A maker of small injection moulding presses (50 to 150 t) wants a sprue picker to sell with its machines. Its customers are trade moulders who now let sprues fall among the parts and sort them by hand. When the mould opens, the picker must take the sprue with its runner, carry it over the guard, and let it go runner end first into a granulator or box beside the press.

Price decides most of these sales, so it has to be a low-cost product, but a stopped press costs more than the picker. About 600 will be made a year.

The picker stands on top of the fixed platen. Moulds are changed by crane, so one person must be able to move it aside without tools and bring it back to the same place. Customers put the granulator on either side of the press and at different distances. The fitter sets this once.

If air or power fails while the picker waits above the mould, it must not sink into it. The press may close only when the picker is clear. The shop is warm, with oil mist and plastic dust.

| Need | Target or limit |
|---|---|
| Payload | 1 kg, centre of mass within 30 mm of the grip's centre line |
| Vertical stroke | 600 mm |
| Sprue diameter | 4 to 10 mm |
| Sprue's distance from the platen's mould face | 140 to 220 mm, by mould |
| Pull-back before rising | at least 80 mm |
| Waiting height above the platen's top | at least 50 mm |
| Release point from the press's centre line | 850 mm, settable at least 200 mm nearer |
| Time in the open mould | at most 2.5 s |
| Height above the platen | at most 1,400 mm |
| Mass | at most 30 kg |
| Platen holes | four M10, 40 mm along by 190 mm across, front pair 24 mm behind the mould face |
| Supplies | air at 0.5 MPa, 230 V mains |
| Press signals | Euromap 12 |

The designer's answer:

**What the press asks**

The picker needs five powered moves: down and up, toward the sprue and back, out over the guard, a turn of the sprue, and a grip. Each runs between places that stay the same through a run. The normal load is small, 1 kg. The hard case is a jam: the lowered gripper is pushed against the mould, about a metre below its guides.

**Reaching out with the lift stroke**

| Choice | Taken | Loses, and why |
|---|---|---|
| Way over the guard | Whole arm swings up to 90° about an axis along the press | A cross beam must reach 850 mm and carry lift and gripper (about 7 kg) at its end: 7 × 9.81 × 0.85 = 58 N m on the column, and it must be turned round for the other side |
| Drive | Air cylinders between stops | Servo axes need a motor and drive each, to reach places that never change in a run |
| Arm | One 600 mm stage | Two stages would be lower, but one stage already fits under 1,400 mm |

The swing axis lies 450 mm above the platen. The jaw tips are 388 mm from it with the arm raised, and 988 mm with the lift run out sideways. The lift therefore does the reaching on both sides of the guard. The price is room opposite: while the raised arm swings out, its upper end and the hose on it sweep about 775 mm over the other side of the press. Where people can reach into this sweep or the release side's, a fixed guard is needed, its height worked out for each press, with an interlocked door for turning the picker aside and emptying the box.

**What each cylinder has to spare**

At 0.5 MPa, in the weaker direction unless stated:

| Move | Needs | Has |
|---|---|---|
| Swing, 40 bore × 100 | Held out with the arm lowered, 1 kg at 978 mm and about 2.3 kg of arm moved out by 600 mm: 23 N m | Pushing out, 628 N × 45 mm = 28 N m; back, 551 N × 45 mm = 25 N m |
| Kick, 20 bore × 100 | about 8 kg brought to 0.4 m/s in 10 mm: 64 N | 132 N |
| Lift, 25 bore × 600 | 2.3 kg of arm and 1 kg: 32 N, and what it takes to speed them up | 189 N up |
| Wrist, 12 bore, pinion radius 9 | 9.81 N × 30 mm = 0.29 N m | 57 N × 9 mm = 0.51 N m |
| Grip, 20 bore | to be tested on sprues | 157 N less 41 N of spring = 116 N |

Shock absorbers brake kick and lift. The swing cylinder has air cushions.

**An arm that bends and springs back**

A 12 mm piston rod lifts the arm. A 16 × 2 mm pipe beside it keeps it from turning, and carries tubes and switch lead to the gripper. If the kick stalls with the arm down, 157 N acts 860 mm below the guide. Rod and pipe share the bending: 157 × 860 × 8 / 3,217 mm⁴ = 336 MPa in the pipe. Cold-drawn C45 yields above 400 MPa, so it springs back from a steady push. The tip moves by F L³ / 3 E I, about 50 mm. That is soft, but a stiffer arm would load the lift and everything above it. At 0.4 m/s the moving 8 kg can add 0.4 × √(8 × 3,140 N/m) = 63 N, which makes 471 MPa, and more if the full push acts throughout the blow: a slower kick or a stronger pipe must be worked out before release.

The same stall tips the carriage with 157 N × 1.01 m = 158 N m. Its four ball bushings stand 69 mm apart in pairs on two 16 mm rods, so each takes 1.15 kN. That is close to the static rating of this size, 1.18 kN, and leaves nothing for the blow: larger bushings or a weaker kick are needed. A jam must be cleared, not repeated.

With the weight of the frame, the swing shaft sees about 200 N m. Its two 6205 bearings have centres 79 mm apart and carry about 2.5 kN each, well inside their static rating of 7.8 kN.

**Setting side, angle and depth**

The swing cylinder pushes a pin clamped in a curved slot of the crank. There is one slot for each side, on an arc about the cylinder's foot, so moving the pin changes the swing from 49° to 90° while the arm stays upright when in. A rotary actuator would need separate adjustable stops. Changing sides also means turning the cylinder over, clamping the gripper on the pinion's second flat, and exchanging the wrist's two tubes.

The kick's anchor and front stop slide 130 mm along the rods. A collar on the pipe shortens the lift to as little as 300 mm, in the mould too. For a near box, a switch banded to the arm cylinder sees this collar pass, and the controller then shuts the lift valve, on the release side alone. At full stroke the nearest release would be 746 mm, 96 mm too far. The fitter slides the switch along the barrel until the arm stops where it should.

For mould changes the column swivels 90° by hand. A plunger finds the working position. A lever under the pedestal's top clamps it: 90 N × 150 mm on an M16 thread gives about 4 kN.

**Not falling, and telling the press**

A spring pin drops into the pipe when the arm is up and air is low: 30 N / 134 mm² = 0.22 MPa. The stop circuit has two channels that work without the controller. Either one cuts all solenoids and dumps the supply. "Mould area free" passes two force-guided relays, whose coils get current only from the arm-up or swung-out switch. A magnetic switch on the gripper reports a held sprue.

The press cable carries signals only and ends in the standard's own 32-pin plug; a plug with the mains in it would need an adapter at every press. The mains comes by a separate lead, to be packed with the picker but not in the model yet, to a locking inlet under the control box. Pulling this lead cuts off the mains, but not the air. For work on the picker the air hose must come off too, and even then swing, lift and grip hold trapped air. Buttons on the speed controllers let it out of swing and lift, while someone holds the arm. The gripper has no such button, and must get one.

**Pieces at 600 a year**

| Pieces | Material | Process and what it asks |
|---|---|---|
| Pedestal, column, root bracket, nose, crank | aluminium A356 | Sand cast; draft, machined seats only |
| Rails | aluminium 6063-T6 | Extruded with screw ports, sawn |
| Carriage, guide housing | aluminium 6061-T6 | Own extrusions, sawn and bored |
| Barrel | aluminium 6063-T6 | Drawn tube, coned mouths for the seals |
| Clamps, wrist and gripper blocks, rod eye | aluminium 6061-T6 | Milled; bores cut before slits |
| Gland, caps, lift piston | aluminium 6061-T6 | Turned |
| Guide rods, piston rod | hardened shaft steel | Cut, ends coned, chromed |
| Side pipe | steel C45 | Drawn tube, ground, chromed |
| Swing shaft, pivot post | steel C45 | Turned |
| Rack piston, pinion, jaws | 42CrMo4 | Turned or milled, teeth cut |
| Index ring and arm | steel S235 | Cut from plate |
| Valve bracket; trays | S355, 4 mm; DC01, 2 mm | Cut and bent |
| Three covers | ABS, V0 round the mains | Moulded; openings run to the rim and side screw holes are to be drilled, so no slides |

Cylinders for swing, kick and lock, valves, regulator, shock absorbers, bearings, switches and power supply are bought.

**Lines that travel**

Four valves ride on the carriage, so only one 8 mm air tube and one cable follow the kick. They lie in open loops under the head cover, long enough for the kick with its anchor 130 mm forward. A 12 mm hose arches from the carriage into the side pipe.

**Building and reaching it again**

Pedestal and column come first, then shaft, crank, root bracket and rails. The swing cylinder and guide rods follow. The carriage with its arm cylinder slides on from the front, and the nose closes the frame. Wrist and gripper are built on the bench. Valves and electrics come last. The rod seal is changed from below, and each cover comes off with three or four screws.

**Check**

| Target | Verdict |
|---|---|
| 1 kg at 30 mm | Wrist 0.51 against 0.29 N m, swing 28 against 23 N m, both before friction and pressure losses; to be tested, as is the hold on the sprue |
| 600 mm stroke | Met |
| Sprue 4 to 10 mm | Jaws open about 24 mm; grip to be tested |
| Sprue at 140 to 220 mm | Met: 122 to 252 mm |
| Pull-back 80 mm | Met: 100 mm |
| Waiting height 50 mm | Met: 62 mm, 60 mm if resting on the lock pin |
| Release 850 mm, 200 mm nearer | 850 mm met, up to 988 mm. 650 mm would be missed at full stroke: 988 × sin 49° = 746 mm; the collar alone would have to cut the stroke to about 470 mm, in the mould too. The switch stops the lift short on the release side alone: with 350 mm of stroke at a swing of 60°, (388 + 350) × sin 60° = 639 mm, and the jaws stay above the platen's top. How closely it stops must be tested, and the arm's way past the guard be checked |
| 2.5 s in the mould | About 1.25 s at full speeds, without starts and stops; to be tested |
| Height 1,400 mm | Met: about 1,225 mm at the hose |
| Mass 30 kg | About 27 kg, judged by similar pickers; to be weighed |
| Aside and back without tools | Met: turns 90°, and the plunger's 0.12 mm of play at 60 mm makes 0.8 mm at the sprue; clamping torque, about 40 N m, to be tested |
| No sinking | Met when raised: the pin falls in at 0.22 MPa, and the lift holds down to 32 N / 378 mm² = 0.085 MPa; that the arm sinks less than 2 mm first is to be tested. A lowered arm has no lock |
| Platen holes, supplies | Met: 40 × 190 mm, front pair 24 mm behind the face; sums at 0.5 MPa; power supply for 100 to 240 V |
| Press closes only when clear | Two relays, as above; to be tested. One position switch stuck on would close both, so a check on the switches has to be designed |
| Euromap 12 | The standard's own plug, with the mains on a separate lead; signals to be tested |
| Runner end first | Turned down by 90° about the arm; at 850 mm it hangs 31° off plumb, so its fall is to be tested |
| Warm shop, oil mist, dust | Rod wiper and sealed bushings; the control box has 0.5 mm gaps, so its sealing and heat are still to be worked out |
| Low cost | Not costed; this must be done before release |

One weakness remains in the gripper. Air closes it and a spring opens it, so a burst tube drops the sprue. A spring-closed gripper would hold on, but only with the spring's force. So the guards must also keep people out from under the sprue's path, as 1 kg could fall on someone.

The guards are missed. Their place and height have to be worked out for each press and box, and so has the way their door's switch joins the stop circuit. The model that follows doesn't have them, and for safety they hold up its release.

design.py (build123d, millimetres) builds the pieces and their assembly, and ends with product, the parts list, where each made piece names the folder of its shop programs. Its other words: bodies: what moves as one, the first standing still; joins: how the copies of a body hold; joints: a tree, each at 0 in the pose drawn; after: joints that move first; holds_by: the pair that keeps a setting, or hand, or load; stops: copies that meet at the end of a range; loops: pins that close a linkage; couples: gears, screws, belts and cables; springs: their two ends; cables: drawn only; order: each copy with the way it comes from, and how far; show: about six seconds of the product at work; stands: false if it is held, hung or bolted down; mounted: what a wall, door or bench holds; along: threaded on before the wire is fixed; hosted: borne by the machine named in part_of; edge: stands at a table's edge; part_of: the larger machine; carries: the load of its use; yearly: how many are made in a year; spec: the ratings, loads, sizes and flows of such a product; drives: what moves each axis; tools: tool points with their payload; tolerances: datums, sizes and fits that matter, by piece. Part 1 of 4:

FILE: design.py
"""Pneumatic swing-arm sprue picker with 600 mm stroke, for the fixed platen of an injection moulding press."""

import functools
import math

from build123d import *


X, Y, Z = Vector(1, 0, 0), Vector(0, 1, 0), Vector(0, 0, 1)
SIDES = (-1, 1)

# Axes. The origin is on the swivel axis, level with the tips of the bolts that go into the press's platen.
SWIVEL, SWING, KICK, LIFT, WRIST = 90, 90, 100, 600, 90
PLATEN_Z = 12
SWING_Z = PLATEN_Z + 450
ARM_X = 164
ARM_Y = 21  # the arm cylinder stands this far to the near side, the side pipe as far to the other

# Pedestal and swivel
FOOT_FRONT, FOOT_EAR, FOOT_Y, FOOT_T = 140, 56, 104, 12
PLATEN_BOLTS = [(x, s * 95) for s in SIDES for x in (78, 118)]  # platen pattern 40 x 190, M10
PEDESTAL_H, LEVER_SEAT, LEVER_ROOM = 76, 46, 66
SKIRT = [(11, 73, 67, 90), (15, 60, 66, 78), (20, 51, 65, 72), (32, 37, 60, 62), (46, 23, 56, 56), (61, 10, 53, 53), (76, 0, 51, 51)]  # z, centre x, half length, half width; it flares into the foot
SKIRT_WALL = 7
RING_D, RING_T, POST_FLANGE, INDEX_T = 104, 8, 10, 6
POST_D = 50
RING_SCREWS = [(38, a) for a in (135, 225, 315)]  # radius, angle
POST_SCREWS = [(35, a) for a in range(30, 360, 60)]
STOP_PIN_R, STOP_PIN_D, STOP_PIN_L = 40, 8, 22  # it also clocks the index arm
INDEX_AT, INDEX_D, INDEX_LIFT, INDEX_FLOAT = (60, 205), 8, 8, 0.8
LEVER_L = 150  # 90 N at its end clamps the swivel against 40 N m
RING_Z = PLATEN_Z + PEDESTAL_H
POST_Z = RING_Z + RING_T
COLUMN_Z = POST_Z + POST_FLANGE + INDEX_T

# Column, from its foot
COLUMN_H = SWING_Z - COLUMN_Z
COLUMN_FOOT_D, COLUMN_TOP_D, COLUMN_WALL, COLUMN_FOOT_T = 92, 80, 7, 24
HEAD_D, HEAD_BACK, HEAD_FRONT, HEAD_CORE = 86, -46, 44, 44
HEAD_SEAT, HEAD_RELIEF = 17, 56  # between the seats the bore is cast free
PIVOT_H, PIVOT_FACE, PIVOT_BOSS = 15, 63.5, 26
PIVOT_D, PIVOT_SHOULDER, PIVOT_SUNK = 12, 45, 20  # shoulder screw ISO 7379: the boss carries its ground shank
CONDUIT_H, CONDUIT_FACE, CONDUIT_BOSS, CONDUIT_CORE = 192, -58, 54, 25
BOX_Y, BOX_PADS, WIRE_H, AIR_H = 78, (58, 175), 100, 136
NEAR_Y = -49  # face of the regulator's pad
REGULATOR_PAD_H, PAD_PITCH = 188, 24

# Swing drive
SHAFT_D, KEY_W, KEY_H, KEY_L = 25, 8, 7, 32  # key DIN 6885 A 8 x 7
HUB_DOWEL_Y, HUB_DOWEL_D, HUB_DOWEL_L = 20.5, 8, 32
HUB_DOWEL_PLAY, HUB_DOWEL_ZONE = 0.03, 0.02  # they are pressed into the root bracket and slide into the crank; true position of their holes
KEYWAY_TOP = SHAFT_D / 2 + 3.3
SWING_BEARING = (25, 52, 15)  # 6205
SNAP_D, SNAP_T, SNAP_PROUD = 57.9, 1.1, 3.6  # ISO 464 snap ring of the rear bearing, which locates the shaft; the front one floats
BEARING_BACK, BEARING_CAP_D, BEARING_CAP_T = HEAD_BACK - SNAP_PROUD, 82, 7
BEARING_CAP_SCREWS = [(35, a) for a in (0, 120, 240)]  # radius, angle
PIN_BEARING = (10, 30, 9)  # 6200
CYLINDER_X = 76
PIVOT_Z = COLUMN_Z + PIVOT_H
CRANK_PIN = (-87, -62)  # y and z from the swing axis; as delivered it is set for 57 degrees to the near side
CRANK_BACK, CRANK_FRONT, CRANK_HUB = 98, 110, 60
CRANK_SLOT, CRANK_POCKET_DEPTH = 10.6, 4
CRANK_POCKET = [(12, -33), (98, -49), (34, 4)]
CRANK_SPREAD, FULL_SWING_LEAN = 21, 9.6  # the cylinder's lean with the pin at a slot's outer end (49 degrees of swing) and at its inner end (90)
PIN_REACH = math.hypot(CRANK_PIN[0], SWING_Z + CRANK_PIN[1] - PIVOT_Z)
CYLINDER_LEAN = math.degrees(math.asin(-CRANK_PIN[0] / PIN_REACH))
SWING_STROKE = 100
EYE_D, EYE_W, EYE_SHANK = 40, 22, 36

# Frame: heights are from the swing axis
RAIL_X, RAIL_L = 67, 500
RAIL_IN, RAIL_OUT, RAIL_LOW, RAIL_TOP, RAIL_WALL = 77, 128, 8, 54, 2.5
RAIL_GROOVE, RAIL_FALL = 41, 6
RAIL_PORTS = [(101, 44), (118, 35), (116, 17)]
RAIL_SEAT = 7  # metal under the heads of the rail screws
GUIDE_D, GUIDE_Y, GUIDE_H, GUIDE_SOCKET = 16, 56, 30, 12
ROOT_T, ROOT_HUB, ROOT_ROOM = 21, 58, 94
ROOT_ROWS = [(0, 128, 128, 8, 67), (10, 118, 126, 9.4, 66.6), (20, 108, 121, 14, 66.2), (30, 101, 115, 25, 65.8), (40, 98, 108, 37, 65.4), (50, 92, 99, 45, 65), (59, 84, 89, 49, 64), (66, 75, 78, 53, 62)]  # back from the front face, half width below and above, bottom, top
DECK_H = 68
TRAY_SCREWS = [(x, s * 48) for s in SIDES for x in (22, 52)]
NOSE_L, NOSE_BOSS, NOSE_BOW = 36, 10, 74
ROD_LOCK_X = -4.5  # set screws that keep the guide rods from shifting
NOSE_WINDOW = (84, 28, 29)  # width, height, centre height: kick cylinder and front damper pass when the stops are set forward
NOSE_NOTCH, NOSE_LIP = 20, 28  # the notch goes through the underside, for the cylinder's speed controller
BUSHING = (16, 28, 37)  # LM16UU

# Carriage and kick: x from the arm's centre, but for the anchor and the front stop from the swivel axis
CARRIAGE_BACK, CARRIAGE_FRONT, CARRIAGE_R, CARRIAGE_WALL = -38, 68, 19, 20
CARRIAGE_TOP = GUIDE_H + CARRIAGE_R
KICK_AT = (4, NOSE_WINDOW[2])
KICK_LOCK_AT = (CARRIAGE_FRONT - 7, KICK_AT[0], GUIDE_H - CARRIAGE_R)  # a set screw from below locks the kick cylinder with its ports down
ANCHOR_X, ANCHOR_T = 111, 10
PINCH_Y = 69.5
REAR_DAMPER, FRONT_DAMPER = (-26, 37), (30, 33)
FRONT_STOP_X, FRONT_STOP_L = 372, 44
BUSHING_SCREWS = [(x, s * GUIDE_Y) for x in (-20, 42) for s in SIDES]
CLAMP_T = 24
CLAMP_SCREWS = [(20, -ARM_Y + s * 12) for s in SIDES]
CLAMP_PINCH_X = -26
AIR_PORT = (6, -60)
BRACKET_SCREWS = [(61, s * 28) for s in SIDES]
CLIP_AT, CLIP_REACH, CLIP_BORE = (-33, 42), 10, 7  # holds the arm cable out of the stop collar's way

# Arm
BARREL_D, BORE, ROD_D, PIPE_D, PIPE_WALL = 32, 25, 12, 16, 2
ARM_TOP, PIPE_TOP = SWING_Z + 650, SWING_Z + 703
HOUSING_Z, HOUSING_H, HOUSING_R, HOUSING_FLOOR = SWING_Z - 118, 88, 21, 6
EAR_BACK, EAR_W, EAR_SCREW_X, EAR_SCREWS = -31, 22, -24, (12, 54, 76)  # the housing's clamp: one screw at the gland, two at the barrel
GLAND_HEAD, GLAND_SPIGOT, GLAND_PORT = 38, 25, 29
CAP_HEAD, CAP_SPIGOT, CAP_PORT = 40, 24, 23
BARREL_Z = HOUSING_Z + HOUSING_FLOOR + GLAND_HEAD
BARREL_L = ARM_TOP - CAP_HEAD - BARREL_Z
BARREL_SCREW = 10  # from each end of the barrel
BARREL_MOUTH, BARREL_MOUTH_L, BARREL_CONE = 26, 14, 2  # the seals pass the screw holes unsqueezed, and a cone of 14 degrees leads them in
PISTON_L, ROD_SOCKET = 30, 8
PISTON_Z = ARM_TOP - CAP_HEAD - CAP_SPIGOT - 2 - PISTON_L
STOP_SLEEVE = 16  # the lift ends on these sleeves, 1 before its dampers would bottom
BRACKET_Z, BRACKET_T = HOUSING_Z - STOP_SLEEVE, 20
ROD_L = PISTON_Z + 2 * ROD_SOCKET - BRACKET_Z
PIPE_Z = BRACKET_Z - BRACKET_T
PIPE_CAP_H, PIPE_CAP_SOCKET, HOSE_GRIP_L = 22, 12, 5
PIPE_L = PIPE_TOP - PIPE_CAP_H + PIPE_CAP_SOCKET - PIPE_Z
COLLAR_Z, COLLAR_H, COLLAR_D = HOUSING_Z + HOUSING_H + STOP_SLEEVE + LIFT, 20, 24
RELEASE_SWITCH_Z, RELEASE_FACE, RELEASE_BAND = COLLAR_Z - 350, 27.5, BARREL_D + 1.4  # drawn where it catches the collar after 350 of stroke; its face is measured from the barrel's axis
PIPE_FLAT, SHORTEST_LIFT = 7.5, 300  # a flat on the pipe keeps the collar over its damper wherever it is set
PIPE_BUSH = (16, 20, 20)
DOWN_DAMPER, UP_DAMPER, UP_SWITCH = (-27, ARM_Y), (11.5, 2), (-11.5, 2)
LOCK_H, LOCK_FACE, LOCK_STROKE = 44, 40, 5
LOCK_SPOT = 36  # the lock cylinder's side port turns clear in this spot face as it is screwed home
LOCK_HOLE, LOCK_CATCH = 7, 0.75  # the hole lies so much above the pin, which still drops in if the arm has sunk by 2
TIE_Z = SWING_Z + 272
PORT_FACE = 14.5  # spot faces of the cylinder ports, from its axis
PORT_EXTENSION, LIFT_NECK = 13, 6  # the extension brings the lower port out of the housing, to where a spanner reaches it

# Wrist, from its rack's height on the arm's centre
WRIST_Z = BRACKET_Z - 76
WRIST_BACK, WRIST_FRONT, WRIST_HALF_L, WRIST_HALF_H, WRIST_PLATE = -13, 22, 33, 17, 6
WRIST_BEARING = (12, 21, 5)  # 6801
MODULE, PINION_TEETH, PINION_W, BACKLASH = 1, 18, 14, 0.1
RACK_X, RACK_BORE = 12, 12
PITCH_R = MODULE * PINION_TEETH / 2
RACK_TRAVEL = PITCH_R * math.radians(WRIST)
RACK_L = 2 * WRIST_HALF_L - RACK_TRAVEL
RACK_FLAT = 11 * math.pi * MODULE
PLATE_SCREWS = [(x, s * 12.5) for x in (-8.5, 17.5) for s in SIDES]
HANGER_SCREWS = [(x, s * 17) for x in (-7, 5) for s in SIDES]
HANGER_T, TONGUE_FACE = 6, 2
TONGUE_SCREWS = [(s * 6.5, WRIST_Z + 38) for s in SIDES]  # y, z
CONNECTOR_AT = (4, -28)
TOOL_D, TOOL_FLAT = 10, 4

# Gripper, from its drive pin's place with the jaws shut
JAW_Z, GRIPPER_W, GRIPPER_H, TOOL_BLOCK_H = WRIST_Z - 136, 26, 82, 34
GRIP_BORE, GRIP_FLOOR, GRIP_SLOT, TOOL_SPIGOT = 20, 34, 11.2, 17
GRIP_PISTON_T, GRIP_BLADE, GRIP_SEAL_AT, MAGNET = 9, 4, 3, (9, 18, 3)
GRIP_MOUTH, GRIP_MOUTH_L = 21.5, 9  # the seals pass the screw holes without touching them
JAW_PIVOT, GRIP_STROKE, JAW_OPEN = 24, 12, 13  # the pin runs away from the pivot, so its lever grows as the jaws shut
GRIPPER_CORNER, GRIPPER_END = 1.5, -6
JAW_L, JAW_W, JAW_TAIL, JAW_GAP, JAW_HOOK = 66, 18, 35, 0.3, 2.5
JAW_TEETH, JAW_RIBS, JAW_RIB_END = [-47 - 3 * k for k in range(4)], [3 * k for k in range(-2, 3)], -57  # grooves across and along each face
GRIPPER_TIE_H = 43
GRIP_SCREW_H = GRIPPER_H - 5.5
TOOL_SCREW_Y, TOOL_SCREW_H, TOOL_PORT_H = 8.5, 26.5, 9
SPRING_L = GRIPPER_H - TOOL_SPIGOT - GRIP_PISTON_T - GRIP_FLOOR
SPRING_D, SPRING_WIRE, SPRING_COILS, SPRING_FREE = 18.5, 1.3, 3.5, 35  # 21 N open, 41 N shut

# Covers and sheet metal
COVER_WALL, DRAFT, SHEET, STOUT_SHEET = 2.5, 1.2, 2, 4  # bends have an inner radius of one thickness
WINDOW_LEAN = 3  # the edges of the covers' openings lean, so that the mould can shut along them
WINDOW_REACH = 60  # each opening runs on so far past its wall, as the mould's core does
VALVES_X, VALVES_Z, VALVES_LEAN = 194, SWING_Z + 152, 12
ARM_COVER_Y, ARM_COVER_LOW, ARM_COVER_TOP, ARM_COVER_DEPTH = 63, -96, 91, 117
ARM_COVER_SCREWS = [(-1, 46), (1, 46), (1, -46)]  # side, height
ARM_COVER_SCREW_X = 9
HOSE_Y, STAY_H, STAY_L, STAY_W, STAY_BEND, STAY_HOLE = 36, 57, 53, 30, 42, 17
HOSE_SLOT_L, HOSE_SLOT_W = 103.5, 24
MANIFOLD_SCREWS = [(44, -24), (44, 24), (-44, -10.5), (-44, 10.5)]
STATIONS = [-30, -10, 10, 30]  # lift, kick, wrist, grip
HEAD_COVER_Z, HEAD_COVER_H, HEAD_COVER_Y, HEAD_COVER_BACK, HEAD_COVER_FRONT = SWING_Z + 64, 88, 81, -64, 114
HEAD_COVER_SCREWS = [(x, s) for s in SIDES for x in (-47, 35)]
HEAD_COVER_SCREW_Z = HEAD_COVER_Z + 16
TRAY_Z = SWING_Z + DECK_H
TRAY_GLAND_Z = TRAY_Z + 32
STRIP_SCREWS = [(-5, y) for y in (-22, 58)]
BOX_X, BOX_Z, BOX_L, BOX_H, BOX_DEPTH = -41, COLUMN_Z + 117, 182, 196, 74
BOX_SCREWS = [(x, 1) for x in (-45, 45)] + [(x, -1) for x in (-59, 59)]  # from the box's centre: x, top or bottom
BOX_SCREW_Y = 12
BOARD_L, BOARD_W, BOARD_T, BOARD_AT, BOARD_POST = 150, 84, 1.6, (0, 43), 14
BOARD_HOLES = [(sx * (BOARD_L / 2 - 5), sy * (BOARD_W / 2 - 5)) for sx in SIDES for sy in SIDES]
SUPPLY_AT, EARTH_AT = (-38, -46), (14, -78)
SWING_VALVE_AT, DUMP_VALVE_AT = (-35, -7), (-29, 39)  # outside, on the back of the plate: no air enters the box
LEAD_HOLES = [(s * 80, up) for s in SIDES for up in (16, 32)]  # for the leads of these two valves, and of the swing switches
PANEL_Y, PANEL_W, PANEL_X = 43, 96, (-34, -2, 30)  # press cable, mains switch, pendant
INLET_AT = (36, 18)  # mains inlet, between the pendant's socket and the plate: x, out from the plate
REGULATOR_AT, REGULATOR_NECK = (-14, -72, COLUMN_Z + 138), 28

# Standard parts
PITCH = {3: 0.5, 4: 0.7, 5: 0.8, 6: 1, 8: 1.25, 10: 1.5, 12: 1.75, 16: 2}
CLEAR = {3: 3.4, 4: 4.5, 5: 5.5, 6: 6.6, 8: 9, 10: 11}
CAP_HEADS = {3: (5.5, 2.5), 4: (7, 3), 5: (8.5, 4), 6: (10, 5), 8: (13, 6), 10: (16, 8)}  # across, key
CLINCH = {3: (4.2, 6.3, 1.5), 4: (5.4, 7.9, 2)}  # self-clinching nuts: hole, across, high
M5, M8F, M10F, M12F, M14F, M16F, M20F, M32F = (5, 0.8), (8, 1), (10, 1), (12, 1), (14, 1.5), (16, 1.5), (20, 1.5), (32, 1.5)
INDEX_THREAD = (12, 1.5)
SEAT = 0.01  # seats in aluminium for pressed ball bearings (N7) are so much under size
BUSH_PRESS = 0.04  # sintered bushes (ISO 2795, r7) are so much over size; their seats are H7
LEAD_CONE = (0.5, 2)  # on the ends of rods and pipe: deep, long
PISTON_LIP, ROD_LIP, RACK_LIP, GRIP_LIP = (19, BORE, 3.25), (ROD_D, 20, 6.75), (7, RACK_BORE, 2.55), (14, GRIP_BORE, 2.55)  # pneumatic lip seals: bore, outside, height
G18, G14 = (9.73, 0.907), (13.16, 1.337)  # pipe threads G1/8 and G1/4: diameter, pitch


# ---------------------------------------------------------------- features


def polar(radius, angle, z=0):
    return Vector(radius * math.cos(math.radians(angle)), radius * math.sin(math.radians(angle)), z)


def facing(at, way, x_dir=None):
    """A place whose z axis points that way."""
    return Location(Plane(at, x_dir=x_dir, z_dir=way))


def block(x0, x1, y0, y1, z0, z1, mode=Mode.ADD):
    with Locations(((x0 + x1) / 2, (y0 + y1) / 2, (z0 + z1) / 2)):
        Box(abs(x1 - x0), abs(y1 - y0), abs(z1 - z0), mode=mode)


def boss(d, at, way, length, end_d=None, mode=Mode.ADD):
    """A round boss, or a cone if end_d is given."""
    plane = Plane(at, z_dir=way)
    add(Solid.make_cone(d / 2, end_d / 2, length, plane) if end_d is not None else Solid.make_cylinder(d / 2, length, plane), mode=mode)


def hexagon(across, at, way, length):
    with BuildSketch(Plane(at, z_dir=way)) as flats:
        RegularPolygon(across / 2, 6, major_radius=False)
    extrude(flats.sketch, length)


def turned(profile, plane=Plane.XZ):
    """A body of revolution from (radius, height) points."""
    with BuildSketch(plane) as half:
        Polygon(*profile, align=None)
    revolve(half.sketch, Axis(plane.origin, plane.y_dir))


def led_in(d, length, bore=0):
    """The profile of a shaft or pipe with a cone of 14 degrees at each end, for seals and bushes."""
    r, (step, cone) = d / 2, LEAD_CONE
    return [(bore / 2, 0), (r - step, 0), (r, cone), (r, length - cone), (r - step, length), (bore / 2, length)]


def hole(kind, d, at, way, depth, pitch=None, through=False):
    """kind: drill; sink (flat floor); fit (reamed or bored, with a lead-in); lead (the lead-in alone); tap; cone (countersink)."""
    if kind == "cone":
        return boss(d, at, way, depth, d - 2 * depth, Mode.SUBTRACT)
    if kind != "lead":
        boss(d, at, way, depth, mode=Mode.SUBTRACT)
    if kind in ("fit", "lead"):
        boss(d + 1, at, way, 0.6, d - 0.2, Mode.SUBTRACT)
    if kind == "tap" and not through:
        boss(round(d - pitch, 1), at, way, depth + 2 * pitch, mode=Mode.SUBTRACT)


def drill(d, at, way, depth):
    hole("drill", d, at, way, depth)


def sink(d, at, way, depth):
    hole("sink", d, at, way, depth)


def fit(d, at, way, depth, through=False):
    hole("fit", d, at, way, depth, through=through)


def lead_in(d, at, way):
    hole("lead", d, at, way, 0)


def tap(size, at, way, depth, through=False):
    d, pitch = size if isinstance(size, tuple) else (size, PITCH[size])
    hole("tap", d, at, way, depth, pitch, through)


def screw_hole(size, at, way, depth, sunk=0):
    drill(CLEAR[size], at, way, depth)
    if sunk:
        sink(CAP_HEADS[size][0] + 1, at, way, sunk)


def slit(x0, x1, y0, y1, z0, z1):
    """A saw cut that lets a clamp close."""
    block(x0, x1, y0, y1, z0, z1, Mode.SUBTRACT)


def keyway(at, length):
    """DIN 6885 keyway in a hub on the swing shaft, on top."""
    block(at, at + length, -KEY_W / 2, KEY_W / 2, 0, KEYWAY_TOP, Mode.SUBTRACT)


def bend(middle, width, out, inward, angle=90, thickness=SHEET):
    """Adds a bend to a sheet's edge. Gives the plane of the next leg's inner face: y runs along the leg."""
    middle, out, inward = Vector(middle), Vector(out), Vector(inward)
    along = out.cross(inward)
    section = Plane(middle - inward * (thickness / 2), x_dir=along, z_dir=out) * Face.make_rect(width, thickness)
    axis = Axis(middle + inward * thickness, along)
    revolve(section, axis, angle)
    c, s = math.cos(math.radians(angle)), math.sin(math.radians(angle))
    leg, normal = out * c + inward * s, inward * c - out * s
    return Plane(axis.position - normal * thickness, x_dir=leg.cross(normal), z_dir=normal)


def leg(plane, width, length, corner=3, thickness=SHEET):
    with BuildSketch(plane) as flat:
        Rectangle(width, length, align=(Align.CENTER, Align.MIN))
        if corner:
            fillet(flat.vertices().group_by(Axis.Y)[-1], corner)
    extrude(flat.sketch, -thickness)


def pillow(outline, corner, straight, crown, insets, fullness, wall=0, plane=Plane.XY):
    """A cover's body: drafted walls on the outline (x0, x1, y0, y1), then a crown that draws each side in by its inset.
    Fullness 2 rounds a side like an ellipse, 4 keeps it upright for longer. With wall: the room inside."""
    slope = math.tan(math.radians(DRAFT))

    def section(height, drawn, radius):
        x0, x1, y0, y1 = (v + s * (wall + slope * height + d) for v, s, d in zip(outline, (1, -1, 1, -1), drawn))
        with BuildSketch(plane.offset(height)) as rim:
            with Locations(((x0 + x1) / 2, (y0 + y1) / 2)):
                RectangleRounded(x1 - x0, y1 - y0, radius - wall - slope * height)
        return rim.sketch.face()

    sections = []
    for k in range(11):
        rise = math.sin(math.radians(8.4 * k)) ** 0.9
        drawn = [(inset - wall) * (1 - (1 - rise**n) ** (1 / n)) for inset, n in zip(insets, fullness)]
        sections.append(section(straight + (crown - wall) * rise, drawn, corner[0] + (corner[1] - corner[0]) * (k / 10) ** 2))
    walls = Solid.make_loft([section(-1 if wall else 0, [0] * 4, corner[0]).outer_wire(), sections[0].outer_wire()], True)
    return walls.fuse(Solid.make_loft([s.outer_wire() for s in sections]))


# ---------------------------------------------------------------- pedestal and swivel


def skirt(wall=0, rows=SKIRT):
    return Solid.make_loft([Wire(Edge.make_ellipse(a - wall, b - wall + 0.01, Plane((x, 0, z), x_dir=X, z_dir=Z))) for z, x, a, b in rows])


def pedestal_outside():
    with BuildPart() as part:
        with BuildSketch() as foot:
            half = [(-9, 0), (-1, 34), (21, 68), (FOOT_EAR, FOOT_Y), (FOOT_FRONT, FOOT_Y)]
            Polygon(*[(x, -y) for x, y in half], (FOOT_FRONT + 2, 0), *half[:0:-1], align=None)
            fillet([v for v in foot.vertices() if abs(v.Y) == FOOT_Y], 5)
        extrude(amount=FOOT_T + 3)
        with BuildSketch(Plane.YZ):  # the top falls to each side, for draft
            Polygon((-FOOT_Y - 1, 0), (FOOT_Y + 1, 0), (FOOT_Y + 1, FOOT_T), (0, FOOT_T + 2.2), (-FOOT_Y - 1, FOOT_T), align=None)
        extrude(amount=FOOT_FRONT + 3, both=True, mode=Mode.INTERSECT)
        add(skirt())
    return part.part


def pedestal_room():
    """The hollow of the skirt, and the arch under its rear where the clamp lever sits."""
    rows = [(-1, 70, 66, 82), (9, 62, 66, 80), *SKIRT[2:4], (LEVER_SEAT - 2, 25, 56, 56)]
    hollow = skirt(SKIRT_WALL + 2, rows)
    return hollow.fillet(3, hollow.edges().group_by(Axis.Z)[-1]).fuse(Solid.make_cylinder(LEVER_ROOM / 2, LEVER_SEAT - 1, Plane.XY.offset(-1)))


def make_pedestal():
    with BuildPart() as part:
        add(pedestal_outside())
        add(pedestal_room(), mode=Mode.SUBTRACT)
        sink(LEVER_ROOM - 4, (0, 0, LEVER_SEAT - 4), Z, 4)
        fit(POST_D, (0, 0, PEDESTAL_H), -Z, PEDESTAL_H - LEVER_SEAT, through=True)
        for radius, angle in RING_SCREWS:
            tap(6, polar(radius, angle, PEDESTAL_H), -Z, 12)
        for x, y in PLATEN_BOLTS:
            with BuildSketch():
                with Locations((x, y + math.copysign(10, y))):
                    SlotCenterToCenter(20, CLEAR[10], rotation=90)
            extrude(amount=FOOT_T + 3, mode=Mode.SUBTRACT)
            sink(22, (x, y, FOOT_T + 3), -Z, 4)
    return part.part


def index_outline(bore):
    with BuildSketch() as outline:
        Circle(RING_D / 2)
        with Locations(polar(INDEX_AT[0] - 10, INDEX_AT[1])):
            SlotCenterToCenter(20, 24, rotation=INDEX_AT[1])
        fillet([v for v in outline.vertices() if abs(Vector(v).length - RING_D / 2) < 0.01 and v.X < 0], 5)
        Circle(bore / 2, mode=Mode.SUBTRACT)
    return outline.sketch


def make_index_ring():
    with BuildPart() as part:
        extrude(index_outline(POST_D + 0.6), RING_T)
        with BuildSketch():  # the stop pin runs in this slot
            SlotArc(Edge.make_circle(STOP_PIN_R, start_angle=0, end_angle=SWIVEL), STOP_PIN_D + 0.4)
            with Locations(polar(*INDEX_AT)):  # close on the index pin in the way of the turn, free along the radius
                SlotCenterToCenter(INDEX_FLOAT, INDEX_D, rotation=INDEX_AT[1])
        extrude(amount=RING_T, mode=Mode.SUBTRACT)
        for radius, angle in RING_SCREWS:
            drill(CLEAR[6], polar(radius, angle, RING_T), -Z, RING_T)
            hole("cone", 13.9, polar(radius, angle, RING_T), -Z, 3.7)
    return part.part


def make_pivot_post():
    r, rim, low, high = POST_D / 2 - 0.03, RING_D / 2 - 1, PLATEN_Z + LEVER_SEAT + 1 - POST_Z, POST_FLANGE + INDEX_T + 8
    with BuildPart() as part:
        turned([(0, low), (r - 1, low), (r, low + 1), (r, 0), (rim - 1, 0), (rim, 1), (rim, POST_FLANGE - 1), (rim - 1, POST_FLANGE), (r, POST_FLANGE), (r, high - 1), (r - 1, high), (0, high)])
        tap(16, (0, 0, low), Z, 36)
        for radius, angle in POST_SCREWS:
            screw_hole(6, polar(radius, angle), Z, POST_FLANGE, sunk=6.5)
        fit(STOP_PIN_D - 0.03, (STOP_PIN_R, 0, 0), Z, POST_FLANGE, through=True)
    return part.part


def make_index_arm():
    with BuildPart() as part:
        extrude(index_outline(POST_D - 2), INDEX_T)
        fit(POST_D, (0, 0, 0), Z, INDEX_T, through=True)
        fit(STOP_PIN_D, (STOP_PIN_R, 0, 0), Z, INDEX_T, through=True)
        for radius, angle in POST_SCREWS:
            drill(CLEAR[6], polar(radius, angle, INDEX_T), -Z, INDEX_T)
        tap(INDEX_THREAD, polar(*INDEX_AT), Z, INDEX_T, through=True)
    return part.part


def make_clamp_washer():
    with BuildPart() as part:
        turned([(8.5, 0), (28, 0), (30, 2), (30, 7.5), (29.5, 8), (8.5, 8)])
    return part.part


# ---------------------------------------------------------------- column and swing


def column_outside(stock=0):
    """stock: left on the bosses' faces for machining."""
    with BuildPart() as part:
        boss(COLUMN_FOOT_D, (0, 0, 0), Z, COLUMN_H, COLUMN_TOP_D)
        boss(HEAD_D, (HEAD_BACK, 0, COLUMN_H), X, HEAD_FRONT - HEAD_BACK)
        fillet(part.edges(Select.NEW), 2.5)
        boss(PIVOT_BOSS, (30, 0, PIVOT_H), X, PIVOT_FACE - 30)
        fillet(part.edges(Select.NEW), 2)
        boss(CONDUIT_BOSS, (CONDUIT_FACE, 0, CONDUIT_H), X, 38)
        fillet(part.edges(Select.NEW), 4)
        for height, d in ((BOX_PADS[0], 26), (BOX_PADS[1], 26), (WIRE_H, 42)):
            boss(d + 2.5, (0, 30, height), Y, BOX_Y - 30 + stock, d)
            fillet(part.edges(Select.NEW), 2.5)
        with BuildSketch(Plane((0, NEAR_Y - stock, REGULATOR_PAD_H), x_dir=X, z_dir=Y)):
            SlotCenterToCenter(PAD_PITCH, 18)
        extrude(amount=21 + stock, taper=-2)
        fillet(part.edges(Select.NEW), 3)
    return part.part


def column_room():
    """One core: the column's hollow, the bearing housing and the way to the conduit."""
    foot, top = COLUMN_FOOT_D / 2 - COLUMN_WALL, COLUMN_TOP_D / 2 - COLUMN_WALL
    with BuildPart() as part:
        turned([(0, -1), (POST_D / 2 - 3, -1), (POST_D / 2 - 3, COLUMN_FOOT_T), (foot - 1, COLUMN_FOOT_T + 14), (top + 1, COLUMN_H - 60), (18, COLUMN_H - 36), (18, COLUMN_H), (0, COLUMN_H)])
        boss(HEAD_CORE, (HEAD_BACK - 1, 0, COLUMN_H), X, HEAD_FRONT - HEAD_BACK + 2)
        rear, front, core, relief = HEAD_BACK + HEAD_SEAT, HEAD_FRONT - HEAD_SEAT, HEAD_CORE / 2, HEAD_RELIEF / 2
        turned([(0, rear - 1), (core, rear - 1), (relief - 2, rear), (relief, rear + 2), (relief, front - 2), (relief - 2, front), (core, front + 1), (0, front + 1)], Plane((0, 0, COLUMN_H), x_dir=Y, z_dir=-Z))
        boss(CONDUIT_CORE, (CONDUIT_FACE - 1, 0, CONDUIT_H), X, 40)
    return part.part


def make_column():
    with BuildPart() as part:
        add(column_outside())
        add(column_room(), mode=Mode.SUBTRACT)
        fit(POST_D, (0, 0, 0), Z, 9)
        for radius, angle in POST_SCREWS:
            tap(6, polar(radius, angle), Z, 13)
        fit(SWING_BEARING[1], (HEAD_BACK, 0, COLUMN_H), X, HEAD_FRONT - HEAD_BACK, through=True)  # H7, one bore for both bearings
        lead_in(SWING_BEARING[1], (HEAD_FRONT, 0, COLUMN_H), -X)
        for screw in BEARING_CAP_SCREWS:
            tap(5, (facing((HEAD_BACK, 0, COLUMN_H), -X, Z) * Pos(polar(*screw))).position, X, 11)
        fit(PIVOT_D, (PIVOT_FACE, 0, PIVOT_H), -X, PIVOT_SUNK)
        tap(10, (PIVOT_FACE - PIVOT_SUNK, 0, PIVOT_H), -X, 22.5, through=True)
        drill(12, (-COLUMN_FOOT_D / 2, 0, AIR_H), X, 14)  # for the supply tube
        tap(M32F, (CONDUIT_FACE, 0, CONDUIT_H), X, 14)
        for height in BOX_PADS:
            tap(8, (0, BOX_Y, height), -Y, 16)
        drill(24, (0, BOX_Y, WIRE_H), -Y, BOX_Y - 32)
        for s in SIDES:
            tap(6, (s * PAD_PITCH / 2, NEAR_Y, REGULATOR_PAD_H), Y, 10)
    return part.part


def make_bearing_cap():
    """Presses the rear bearing's snap ring on to the column."""
    r, seat, top = BEARING_CAP_D / 2, SNAP_D / 2 + 0.1, BEARING_CAP_T
    with BuildPart() as part:
        turned([(seat + 0.5, 0), (r - 0.5, 0), (r, 0.5), (r, top - 1), (r - 1, top), (23, top), (23, SNAP_PROUD), (seat, SNAP_PROUD), (seat, 0.5)])
        for screw in BEARING_CAP_SCREWS:
            drill(CLEAR[5], polar(*screw, top), -Z, top)
    return part.part


def rounded_bar(x, half_low, half, low, top, shoulder, upper, lower):
    """A section across the frame, with sloping shoulders from the side up to the top."""
    with BuildSketch(Plane.YZ.offset(x)) as section:
        side = [(half_low, low), (half, top - shoulder[1]), (half - shoulder[0], top)]
        Polygon(*side, *[(-y, z) for y, z in side[::-1]], align=None)
        levels = section.vertices().group_by(Axis.Y)
        fillet(levels[0], lower)
        fillet(section.vertices().filter_by(lambda v: abs(v.Y - top + shoulder[1]) < 1e-4 and abs(abs(v.X) - half) < 1e-4), upper)
        fillet(section.vertices().group_by(Axis.Y)[-1], 40)
    return section.sketch.face().outer_wire()


def root_outside():
    with BuildPart() as part:
        sections = []
        for back, half_low, half, low, top in ROOT_ROWS:
            high = top - low
            sections.append(rounded_bar(-back, half_low, half, low, top, (40, 1.33 * high**0.6), 0.22 * high, 0.06 * high + 0.04 * back))
        add(Solid.make_loft(sections))
        boss(ROOT_ROOM, (-ROOT_T, 0, 0), -X, 50, ROOT_ROOM + 3, Mode.SUBTRACT)  # clears the column's head
        boss(ROOT_HUB + 2, (0, 0, 0), -X, ROOT_T, ROOT_HUB)
        for s in SIDES:
            with BuildSketch(Plane.XY.offset(DECK_H - 12)):
                Polygon((0, s * 38), (0, s * 58), (-54, s * 56), (-54, s * 40), align=None)
            extrude(amount=12, dir=Z)
    return part.part


def make_root_bracket():
    with BuildPart() as part:
        add(root_outside())
        fit(SHAFT_D, (0, 0, 0), -X, ROOT_T, through=True)
        for s in SIDES:
            fit(HUB_DOWEL_D - 0.03, (0, s * HUB_DOWEL_Y, 0), -X, ROOT_T, through=True)
            fit(GUIDE_D + 0.03, (0, s * GUIDE_Y, GUIDE_H), -X, GUIDE_SOCKET)
            for y, z in RAIL_PORTS:
                drill(CLEAR[5], (0, s * y, z), -X, RAIL_SEAT)
                sink(10, (-52, s * y, z), X, 52 - RAIL_SEAT)
        for x, y in TRAY_SCREWS:
            tap(5, (x - RAIL_X, y, DECK_H), -Z, 9)
    return part.part


def rail_section():
    with BuildSketch() as section:
        Polygon((RAIL_IN, RAIL_LOW), (RAIL_OUT, RAIL_LOW), (RAIL_OUT, RAIL_TOP - RAIL_FALL), (RAIL_OUT - 28, RAIL_TOP), (RAIL_IN, RAIL_TOP), align=None)
        fillet(section.vertices().filter_by(lambda v: v.Y == RAIL_TOP - RAIL_FALL), 7)
        fillet(section.vertices().filter_by(lambda v: v.X == RAIL_OUT - 28), 40)
        fillet(section.vertices().filter_by(lambda v: v.X == RAIL_IN or v.Y == RAIL_LOW), 3)
        with BuildSketch(mode=Mode.PRIVATE) as hollow:
            w = RAIL_WALL
            Polygon((RAIL_IN + w, RAIL_LOW + w), (RAIL_OUT - w, RAIL_LOW + w), (RAIL_OUT - w, RAIL_GROOVE - 3), (RAIL_OUT - 2 * w, RAIL_TOP - RAIL_FALL - w + 0.5), (RAIL_OUT - 28, RAIL_TOP - w), (RAIL_IN + w, RAIL_TOP - w), align=None)
            for (y, z), toward in zip(RAIL_PORTS, (90, 0, 0)):
                with Locations(Vector(y, z) + polar(5, toward)):
                    SlotCenterToCenter(10, 9.6, rotation=toward, mode=Mode.SUBTRACT)
            with Locations((RAIL_OUT - 6, RAIL_LOW + 4), (RAIL_OUT - 4, RAIL_GROOVE + 1)):
                Rectangle(12, 10, mode=Mode.SUBTRACT)
        add(hollow.sketch, mode=Mode.SUBTRACT)
        with Locations((RAIL_OUT, RAIL_GROOVE)):
            SlotOverall(2.4, 1.6, mode=Mode.SUBTRACT)
    return section.face()


def make_rail():
    with BuildPart() as part:
        extrude(Plane.YZ * rail_section(), RAIL_L / 2, both=True)
        for y, z in RAIL_PORTS:
            for s in SIDES:
                tap(5, (s * RAIL_L / 2, y, z), -s * X, 16)
    return part.part


def nose_half(rise):
    """Half the nose's width, at a part of its length."""
    return RAIL_OUT - NOSE_BOW * (0.04 * rise + 0.96 * rise**2.8)


def nose_outside():
    sections = []
    for k in range(9):
        turn = math.radians(10.5 * k)
        rise, drawn = math.sin(turn), 1 - math.cos(turn) + 0.03 * math.sin(turn)
        half = nose_half(rise)
        sections.append(rounded_bar(NOSE_L * rise, half, half, RAIL_LOW + 8.5 * drawn, RAIL_TOP - 17 * drawn, (28, RAIL_FALL - 3 * drawn), 7 - 1.5 * drawn, 3 + 2 * drawn))
    with BuildPart() as part:
        add(Solid.make_loft(sections))
        with BuildSketch(Plane.XY.offset(RAIL_GROOVE)):  # the rails' groove runs on round the corners
            with BuildLine():
                floor = Spline(*[(NOSE_L * k / 8, nose_half(k / 8) - 0.7) for k in range(6)])
                Polyline(floor @ 1, (NOSE_L, RAIL_OUT + 2), (0, RAIL_OUT + 2), floor @ 0)
            make_face()
            mirror(about=Plane.XZ)
        extrude(amount=0.8, both=True, mode=Mode.SUBTRACT)
        with BuildSketch():  # the lip under the window ends while it is still thick enough to cast
            with Locations((NOSE_LIP + 10, 0)):
                RectangleRounded(20, NOSE_WINDOW[0] - 12, 6)
        extrude(amount=NOSE_WINDOW[2], mode=Mode.SUBTRACT)
    return part.part


def nose_window(grow=0):
    with BuildSketch() as window:
        with Locations((0, NOSE_WINDOW[2])):
            SlotOverall(NOSE_WINDOW[0] + 2 * grow, NOSE_WINDOW[1] + 2 * grow)
        with Locations((KICK_AT[0], RAIL_LOW)):
            Rectangle(NOSE_NOTCH + 2 * grow, NOSE_WINDOW[1])
        fillet(window.vertices().filter_by(lambda v: RAIL_LOW < v.Y < NOSE_WINDOW[2] and abs(v.X - KICK_AT[0]) < NOSE_NOTCH), 3 - grow)
    return window.face()


def make_nose():
    with BuildPart() as part:
        add(nose_outside())
        block(-NOSE_BOSS, 0, 0.3 - RAIL_IN, RAIL_IN - 0.3, RAIL_LOW, RAIL_TOP)
        extrude(Plane.YZ * nose_window(), NOSE_L, both=True, mode=Mode.SUBTRACT)
        for s in SIDES:
            fit(GUIDE_D + 0.03, (-NOSE_BOSS, s * GUIDE_Y, GUIDE_H), X, GUIDE_SOCKET)
            tap(5, (ROD_LOCK_X, s * GUIDE_Y, RAIL_TOP), -Z, RAIL_TOP - GUIDE_H - GUIDE_D / 2 + 1, through=True)
            for y, z in RAIL_PORTS:
                drill(CLEAR[5], (0, s * y, z), X, RAIL_SEAT)
                sink(9.5, (NOSE_L - 4, s * y, z), -X, NOSE_L - 4 - RAIL_SEAT)
    return part.part


# ---------------------------------------------------------------- covers


def flare(length):
    """How far an opening's edge steps aside on its way to the rim."""
    return length * math.tan(math.radians(WINDOW_LEAN))


def arm_cover_body(wall=0):
    return pillow((-ARM_COVER_Y, ARM_COVER_Y, ARM_COVER_LOW, ARM_COVER_TOP), (39, 19), 50, ARM_COVER_DEPTH - 50, (46, 46, 60, 64), (2.7, 2.7, 2.8, 2.3), wall, Plane.YZ)


def arm_cover_openings():
    """All are open to the rim: the window for silencers and supply, the slot for the hose, and room for the arm."""
    with BuildPart() as part:
        with BuildSketch(Plane.XZ.offset(40)) as window:
            Polygon((-2, -35 - flare(34)), (32, -35), (32, 33), (-2, 33 + flare(34)), align=None)
            fillet(window.vertices().group_by(Axis.X)[-1], 11)
        extrude(amount=ARM_COVER_Y - 40 + WINDOW_REACH)
        with BuildSketch(Plane.XY.offset(44)) as top:
            tip, mouth = HOSE_SLOT_W / 2, HOSE_SLOT_W / 2 + flare(HOSE_SLOT_L + 2)
            Polygon((-2, HOSE_Y - mouth), (HOSE_SLOT_L, HOSE_Y - tip), (HOSE_SLOT_L, HOSE_Y + tip), (-2, HOSE_Y + mouth), align=None)
            fillet(top.vertices().group_by(Axis.X)[-1], 11)
            Polygon((-2, -41), (8, -40), (8, -29 - flare(20)), (28, -29), (28, -15), (8, -15 + flare(20)), (8, HOSE_Y), (-2, HOSE_Y), align=None)
        extrude(amount=ARM_COVER_TOP - 44 + WINDOW_REACH)
    return part.part


def make_carriage_cover():
    with BuildPart() as part:
        add(arm_cover_body())
        add(arm_cover_body(COVER_WALL), mode=Mode.SUBTRACT)
        add(arm_cover_openings(), mode=Mode.SUBTRACT)
        for side, z in ARM_COVER_SCREWS:
            drill(CLEAR[4], (ARM_COVER_SCREW_X, side * ARM_COVER_Y, z), -side * Y, 4)
    return part.part


def head_cover_body(wall=0):
    return pillow((HEAD_COVER_BACK - 90, HEAD_COVER_FRONT, -HEAD_COVER_Y, HEAD_COVER_Y), (24, 30), 24, HEAD_COVER_H - 24, (20, 92, 48, 48), (3, 2.1, 4.2, 4.2), wall)


def head_cover_openings():
    """The open rear, the raised rim behind the root bracket, and the notches for the travelling lines and the anchor's key."""
    with BuildPart() as part:
        with BuildSketch(Plane.XZ):
            Polygon((-200, -2), (78, -2), (68, 4), (43, 8), (HEAD_COVER_BACK, 8), (HEAD_COVER_BACK - flare(92), 100), (-200, 100), align=None)
        extrude(amount=HEAD_COVER_Y + WINDOW_REACH, both=True)
        with BuildSketch(Plane.YZ.offset(HEAD_COVER_FRONT - 20)) as notch:
            Polygon((-68, -2), (48, -2), (44, 9), (-66, 9), align=None)
            fillet(notch.vertices().group_by(Axis.Y)[-1], 6)
        extrude(amount=20 + WINDOW_REACH)
        with BuildSketch(Plane.XZ.offset(HEAD_COVER_Y - 9)) as key:
            Polygon((85 - flare(22), -2), (101 + flare(22), -2), (101, 20), (85, 20), align=None)
            fillet(key.vertices().group_by(Axis.Y)[-1], 5)
        extrude(amount=9 + WINDOW_REACH)
    return part.part


def make_head_cover():
    with BuildPart() as part:
        add(head_cover_body())
        add(head_cover_body(COVER_WALL), mode=Mode.SUBTRACT)
        add(head_cover_openings(), mode=Mode.SUBTRACT)
        for x, side in HEAD_COVER_SCREWS:
            drill(CLEAR[4], (x, side * HEAD_COVER_Y, HEAD_COVER_SCREW_Z - HEAD_COVER_Z), -side * Y, 4)
    return part.part


def box_cover_body(wall=0):
    return pillow((-BOX_L / 2, BOX_L / 2, -BOX_H / 2, BOX_H / 2), (26, 30), 44, BOX_DEPTH - 44, (44, 44, 44, 44), (3.4,) * 4, wall)


def box_cover_openings():
    """The notch round the socket panel."""
    with BuildPart() as part:
        with BuildSketch(Plane.XZ.offset(-BOX_H / 2 - WINDOW_REACH)) as notch:
            half, top = PANEL_W / 2 + 0.5, PANEL_Y + 13.5
            Polygon((-half - flare(top + 2), -2), (half + flare(top + 2), -2), (half, top), (-half, top), align=None)
            fillet(notch.vertices().group_by(Axis.Y)[-1], 5.5)
        extrude(amount=12 + WINDOW_REACH)
    return part.part


def make_box_cover():
    """z points away from the column, y down."""
    with BuildPart() as part:
        add(box_cover_body())
        add(box_cover_body(COVER_WALL), mode=Mode.SUBTRACT)
        add(box_cover_openings(), mode=Mode.SUBTRACT)
        for x, side in BOX_SCREWS:
            drill(CLEAR[4], (x, -side * BOX_H / 2, BOX_SCREW_Y), side * Y, 4)
    return part.part


# ---------------------------------------------------------------- swing drive


SHAFT_HEAD = 5
SHAFT_L = CRANK_FRONT - SHAFT_HEAD - BEARING_BACK  # from under the head to the rear bearing's outer face
KEY_AT = 19  # the key's middle, from under the head


def make_swing_shaft():
    r, tip = SHAFT_D / 2, SHAFT_L + 14
    with BuildPart() as part:
        turned([(0, -SHAFT_HEAD), (17, -SHAFT_HEAD), (17.9, 0.9 - SHAFT_HEAD), (17.9, 0), (r - 0.01, 0), (r - 0.01, SHAFT_L - 2), (r - 1, SHAFT_L - 1), (8.8, SHAFT_L - 1), (8.8, SHAFT_L + 2), (10, SHAFT_L + 2), (10, tip - 1), (9, tip), (0, tip)])
        with BuildSketch(Plane((0, r - 4, KEY_AT), x_dir=Z, z_dir=Y)):
            SlotOverall(KEY_L, KEY_W)
        extrude(amount=5, mode=Mode.SUBTRACT)
    return part.part


def make_bearing_spacer():
    r, length = SHAFT_D / 2 + 0.15, HEAD_FRONT - BEARING_BACK - 2 * SWING_BEARING[2]
    with BuildPart() as part:
        turned([(r, 0), (15.6, 0), (16, 0.4), (16, length - 0.4), (15.6, length), (r, length)])
    return part.part


def make_pin_spacer():
    """Its wide end bridges the crank's slot."""
    length = CRANK_BACK - CYLINDER_X - PIN_BEARING[2]
    with BuildPart() as part:
        turned([(5.1, 0), (7.6, 0), (8, 0.4), (8, 4), (13.6, 4), (14, 4.4), (14, length - 0.4), (13.6, length), (5.1, length)])
    return part.part


def crank_arc(start, end):
    """An arc about the cylinder's foot, between two leans: sliding the pin along it sets the swing, and the arm stays upright."""
    return Edge.make_circle(PIN_REACH, Plane((0, PIVOT_Z - SWING_Z, 0)), 90 + min(start, end), 90 + max(start, end))


def crank_outline(grow=0):
    ends = crank_arc(-CRANK_SPREAD, CRANK_SPREAD).positions((0, 1))
    with BuildSketch() as outline:
        Circle(CRANK_HUB / 2 + 1 + grow)
        with Locations(*ends):
            Circle(17 + grow)
        make_hull()
        with Locations((0, PIVOT_Z - SWING_Z)):
            Circle(PIN_REACH - 17.2 - grow, mode=Mode.SUBTRACT)
    return outline.sketch


def make_crank():
    """A slot for each side. The land between them stops the pin at the setting for 90 degrees."""
    back, front = CRANK_BACK - RAIL_X, CRANK_FRONT - RAIL_X
    play = math.degrees((CRANK_SLOT - PIN_BEARING[0]) / 2 / PIN_REACH)
    with BuildPart() as part:
        extrude(Plane.YZ.offset(back) * crank_outline(), front - back, dir=X)
        boss(CRANK_HUB - 2, (0, 0, 0), X, back, CRANK_HUB)
        with BuildSketch(Plane.YZ.offset(back)):
            for s in SIDES:
                SlotArc(crank_arc(s * (FULL_SWING_LEAN + play), s * (CRANK_SPREAD - play)), CRANK_SLOT)
        extrude(amount=front - back, mode=Mode.SUBTRACT)
        with BuildSketch(Plane.YZ.offset(front)) as pockets:  # they leave ribs along the edges and round the slots
            Polygon(*CRANK_POCKET, align=None)
            fillet(pockets.vertices(), 5.5)
            mirror(about=Plane.YZ)
        extrude(amount=CRANK_POCKET_DEPTH, dir=-X, mode=Mode.SUBTRACT)
        sink(36.5, (front, 0, 0), -X, SHAFT_HEAD)
        fit(SHAFT_D, (0, 0, 0), X, front, through=True)
        lead_in(SHAFT_D, (front - SHAFT_HEAD, 0, 0), -X)
        keyway(0, front - SHAFT_HEAD)
        for s in SIDES:
            fit(HUB_DOWEL_D + HUB_DOWEL_PLAY, (0, s * HUB_DOWEL_Y, 0), X, HUB_DOWEL_L / 2 + 1)
    return part.part

def make_rod_eye():
    with BuildPart() as part:
        with BuildSketch(Plane.YZ) as outline:
            Circle(EYE_D / 2)
            Rectangle(EYE_W, EYE_SHANK, align=(Align.CENTER, Align.MAX))
            fillet(outline.vertices().filter_by(lambda v: -EYE_D / 2 < v.Y < -5), 7)
        extrude(amount=EYE_W / 2, both=True)
        drill(25, (-EYE_W / 2, 0, 0), X, EYE_W)
        fit(PIN_BEARING[1] - SEAT, (-EYE_W / 2, 0, 0), X, EYE_W / 2 + PIN_BEARING[2])
        tap(M14F, (0, 0, -EYE_SHANK), Z, 23, through=True)
    return part.part


# ---------------------------------------------------------------- kick


def make_guide_rod():
    with BuildPart() as part:
        turned(led_in(GUIDE_D, RAIL_L - NOSE_BOSS + 2 * GUIDE_SOCKET - 0.5))
    return part.part


def carriage_section():
    with BuildSketch() as section:
        with Locations((0, GUIDE_H)):
            SlotCenterToCenter(2 * GUIDE_Y, 2 * CARRIAGE_R)
        with Locations([(s * GUIDE_Y, GUIDE_H) for s in SIDES]):
            Circle(BUSHING[1] / 2 - 0.7, mode=Mode.SUBTRACT)
    return section.face()


def make_carriage():
    wall = CARRIAGE_FRONT - CARRIAGE_WALL
    with BuildPart() as part:
        extrude(Plane.YZ.offset(CARRIAGE_BACK) * carriage_section(), CARRIAGE_FRONT - CARRIAGE_BACK, dir=X)
        with BuildSketch() as window:  # for side pipe, stop collar, kick rod and tubes
            Polygon((CARRIAGE_BACK - 2, -1.5), (29, -1.5), (29, -36), (wall, -36), (wall, 36), (CARRIAGE_BACK - 2, 36), align=None)
            fillet(window.vertices().filter_by(lambda v: v.X > 0), 6.5)
        extrude(amount=CARRIAGE_TOP, mode=Mode.SUBTRACT)
        fit(BARREL_D + 0.1, (0, -ARM_Y, CARRIAGE_TOP), -Z, 2 * CARRIAGE_R, through=True)
        for s in SIDES:
            fit(BUSHING[1], (CARRIAGE_FRONT, s * GUIDE_Y, GUIDE_H), -X, CARRIAGE_FRONT - CARRIAGE_BACK, through=True)
            lead_in(BUSHING[1], (CARRIAGE_BACK, s * GUIDE_Y, GUIDE_H), X)
        tap(M20F, (CARRIAGE_FRONT, *KICK_AT), -X, CARRIAGE_WALL, through=True)
        tap(5, KICK_LOCK_AT, Z, 9, through=True)
        for x, y in BUSHING_SCREWS:
            tap(4, (x, y, CARRIAGE_TOP), -Z, 5.3, through=True)
        tap(4, (*CLIP_AT, CARRIAGE_TOP), -Z, 6.5)
        for x, y in CLAMP_SCREWS + BRACKET_SCREWS:
            tap(5, (x, y, CARRIAGE_TOP), -Z, 13)
    return part.part


def rod_clamp(side, length, screws):
    """Bore, slit and pinch screws round a guide rod."""
    fit(GUIDE_D + 0.03, (length, side * GUIDE_Y, GUIDE_H), -X, length, through=True)
    slit(0, length, side * GUIDE_Y, side * (RAIL_IN - 1), GUIDE_H - 0.75, GUIDE_H + 0.75)
    for x in screws:
        drill(CLEAR[5], (x, side * PINCH_Y, GUIDE_H + 12), -Z, 12)
        tap(5, (x, side * PINCH_Y, GUIDE_H), -Z, 12, through=True)


def make_kick_anchor():
    low, high, end = GUIDE_H - 12, GUIDE_H + 12, RAIL_IN - 1
    with BuildPart() as part:
        with BuildSketch(Plane.YZ) as outline:
            Polygon((-end, low), (end, low), (end, high), (-4, high), (-16, high + 5), (-36, high + 5), (-48, high), (-end, high), align=None)
            fillet(outline.vertices().filter_by(lambda v: abs(v.X) < end), 12)
        extrude(amount=ANCHOR_T)
        for s in SIDES:
            rod_clamp(s, ANCHOR_T, [ANCHOR_T / 2])
        tap(8, (ANCHOR_T, *KICK_AT), -X, ANCHOR_T, through=True)
        tap(M10F, (ANCHOR_T, *REAR_DAMPER), -X, ANCHOR_T, through=True)
    return part.part


FRONT_STOP_SCREWS = [10, FRONT_STOP_L - 10]


def make_front_stop():
    low, high, end = GUIDE_H - 12, GUIDE_H + 12, RAIL_IN - 1
    with BuildPart() as part:
        with BuildSketch(Plane.YZ) as outline:
            Polygon((25, low), (end, low), (end, high), (60, high), (42, high + 10), (19, high + 10), (19, low + 6), align=None)
            fillet(outline.vertices().filter_by(lambda v: v.X == 60), 9)
        extrude(amount=FRONT_STOP_L)
        rod_clamp(1, FRONT_STOP_L, FRONT_STOP_SCREWS)
        tap(M14F, (FRONT_STOP_L, *FRONT_DAMPER), -X, 20, through=True)
        drill(14.5, (0, *FRONT_DAMPER), X, FRONT_STOP_L - 20)
    return part.part


def make_arm_clamp():
    """Holds the arm cylinder at the height that is set, and turns the supply air up to the valves."""
    x, y = AIR_PORT
    with BuildPart() as part:
        with BuildSketch() as outline:
            Polygon((-36, -42), (-10, -42), (-10, -72), (26, -72), (26, 5), (-36, 5), align=None)
            fillet(outline.vertices(), 6.5)
        extrude(amount=CLAMP_T)
        fit(BARREL_D + 0.03, (0, -ARM_Y, CLAMP_T), -Z, CLAMP_T, through=True)
        slit(-36, -BARREL_D / 2 + 2, -ARM_Y - 0.75, -ARM_Y + 0.75, 0, CLAMP_T)
        screw_hole(6, (CLAMP_PINCH_X, 5, CLAMP_T / 2), -Y, 5 + ARM_Y, sunk=7)
        tap(6, (CLAMP_PINCH_X, -ARM_Y, CLAMP_T / 2), -Y, 42 - ARM_Y, through=True)
        for at in CLAMP_SCREWS:
            screw_hole(5, (*at, CLAMP_T), -Z, CLAMP_T, sunk=9)
        tap(G18, (x, y, CLAMP_T), -Z, 8.5)
        tap(G18, (-10, y + 1, CLAMP_T / 2), X, 8.5)
        drill(6, (x, y, CLAMP_T), -Z, 16)
        drill(6, (-10, y + 1, CLAMP_T / 2), X, x + 11)
    return part.part


# ---------------------------------------------------------------- arm cylinder and side pipe


def housing_section():
    with BuildSketch() as section:
        SlotCenterToCenter(2 * ARM_Y, 2 * HOUSING_R, rotation=90)
        with Locations((DOWN_DAMPER[0] / 2, DOWN_DAMPER[1])):
            SlotCenterToCenter(-DOWN_DAMPER[0], 23)
        with Locations((EAR_BACK / 2, -ARM_Y)):
            RectangleRounded(-EAR_BACK, EAR_W, 2)
        fillet(section.vertices().filter_by(lambda v: -22 < v.X < -15 and 9 < abs(abs(v.Y) - ARM_Y) < 12), 1.5)
    return section.face()


def make_guide_housing():
    """Clamped on barrel and gland; a dog-point screw clocks the barrel and keeps it in a second way."""
    barrel_screw = HOUSING_FLOOR + GLAND_HEAD + BARREL_SCREW
    with BuildPart() as part:
        extrude(housing_section(), HOUSING_H)
        drill(22, (0, -ARM_Y, 0), Z, HOUSING_FLOOR + 2)
        fit(BARREL_D + 0.03, (0, -ARM_Y, HOUSING_H), -Z, HOUSING_H - HOUSING_FLOOR)
        slit(EAR_BACK, -10, -ARM_Y - 0.75, -ARM_Y + 0.75, 0, HOUSING_H)
        for z in EAR_SCREWS:
            drill(CLEAR[5], (EAR_SCREW_X, -ARM_Y - EAR_W / 2, z), Y, EAR_W / 2)
            tap(5, (EAR_SCREW_X, -ARM_Y, z), Y, EAR_W / 2, through=True)
        fit(PIPE_BUSH[1], (0, ARM_Y, HOUSING_H), -Z, HOUSING_H, through=True)
        lead_in(PIPE_BUSH[1], (0, ARM_Y, 0), Z)
        tap(M14F, (*DOWN_DAMPER, HOUSING_H), -Z, 22, through=True)
        drill(14.5, (*DOWN_DAMPER, 0), Z, HOUSING_H - 22)
        for size, at in ((M12F, UP_DAMPER), (M8F, UP_SWITCH)):
            tap(size, (*at, 0), Z, 18, through=True)
            drill(size[0] + 0.5, (*at, HOUSING_H), -Z, HOUSING_H - 18)
        drill(17, (HOUSING_R, -ARM_Y, HOUSING_FLOOR + GLAND_PORT), -X, 8)
        tap(6, (HOUSING_R, -ARM_Y, barrel_screw), -X, 6, through=True)
        sink(LOCK_SPOT, (0, ARM_Y + HOUSING_R, LOCK_H), -Y, ARM_Y + HOUSING_R - LOCK_FACE)
        tap(M12F, (0, LOCK_FACE, LOCK_H), -Y, 13, through=True)
    return part.part


def make_barrel():
    with BuildPart() as part:
        with BuildSketch():
            Circle(BARREL_D / 2)
            Circle(BORE / 2, mode=Mode.SUBTRACT)
        extrude(amount=BARREL_L)
        for end, way in ((0, Z), (BARREL_L, -Z)):
            drill(BARREL_MOUTH, (0, 0, end), way, BARREL_MOUTH_L)
            boss(BARREL_MOUTH, Z * end + way * BARREL_MOUTH_L, way, BARREL_CONE, BORE, Mode.SUBTRACT)
        drill(4.1, (BARREL_D / 2, 0, BARREL_SCREW), -X, 5)
        for s in SIDES:
            drill(CLEAR[5], (0, s * BARREL_D / 2, BARREL_L - BARREL_SCREW), -s * Y, 5)
    return part.part


SEAL_R, SEAL_W = 10.85, 2.7  # groove for a static O-ring 21.5 x 2 in the 25 bore
GLAND_SEAL, CAP_SEAL = GLAND_HEAD + GLAND_SPIGOT - 5, 5
GLAND_BUSH, GLAND_BUSH_AT, ROD_BEAD, ROD_BEAD_AT = (ROD_D, 16, 14), 7, 0.8, 2.5


def groove(r, middle, floor=SEAL_R, width=SEAL_W):
    return [(r, middle - width / 2), (floor, middle - width / 2), (floor, middle + width / 2), (r, middle + width / 2)]


def lip_groove(r, middle, seal):
    """On a piston: the seal lies free in it, on a floor of the size of its bore."""
    return groove(r, middle, seal[0] / 2, math.ceil(2 * seal[2]) / 2)
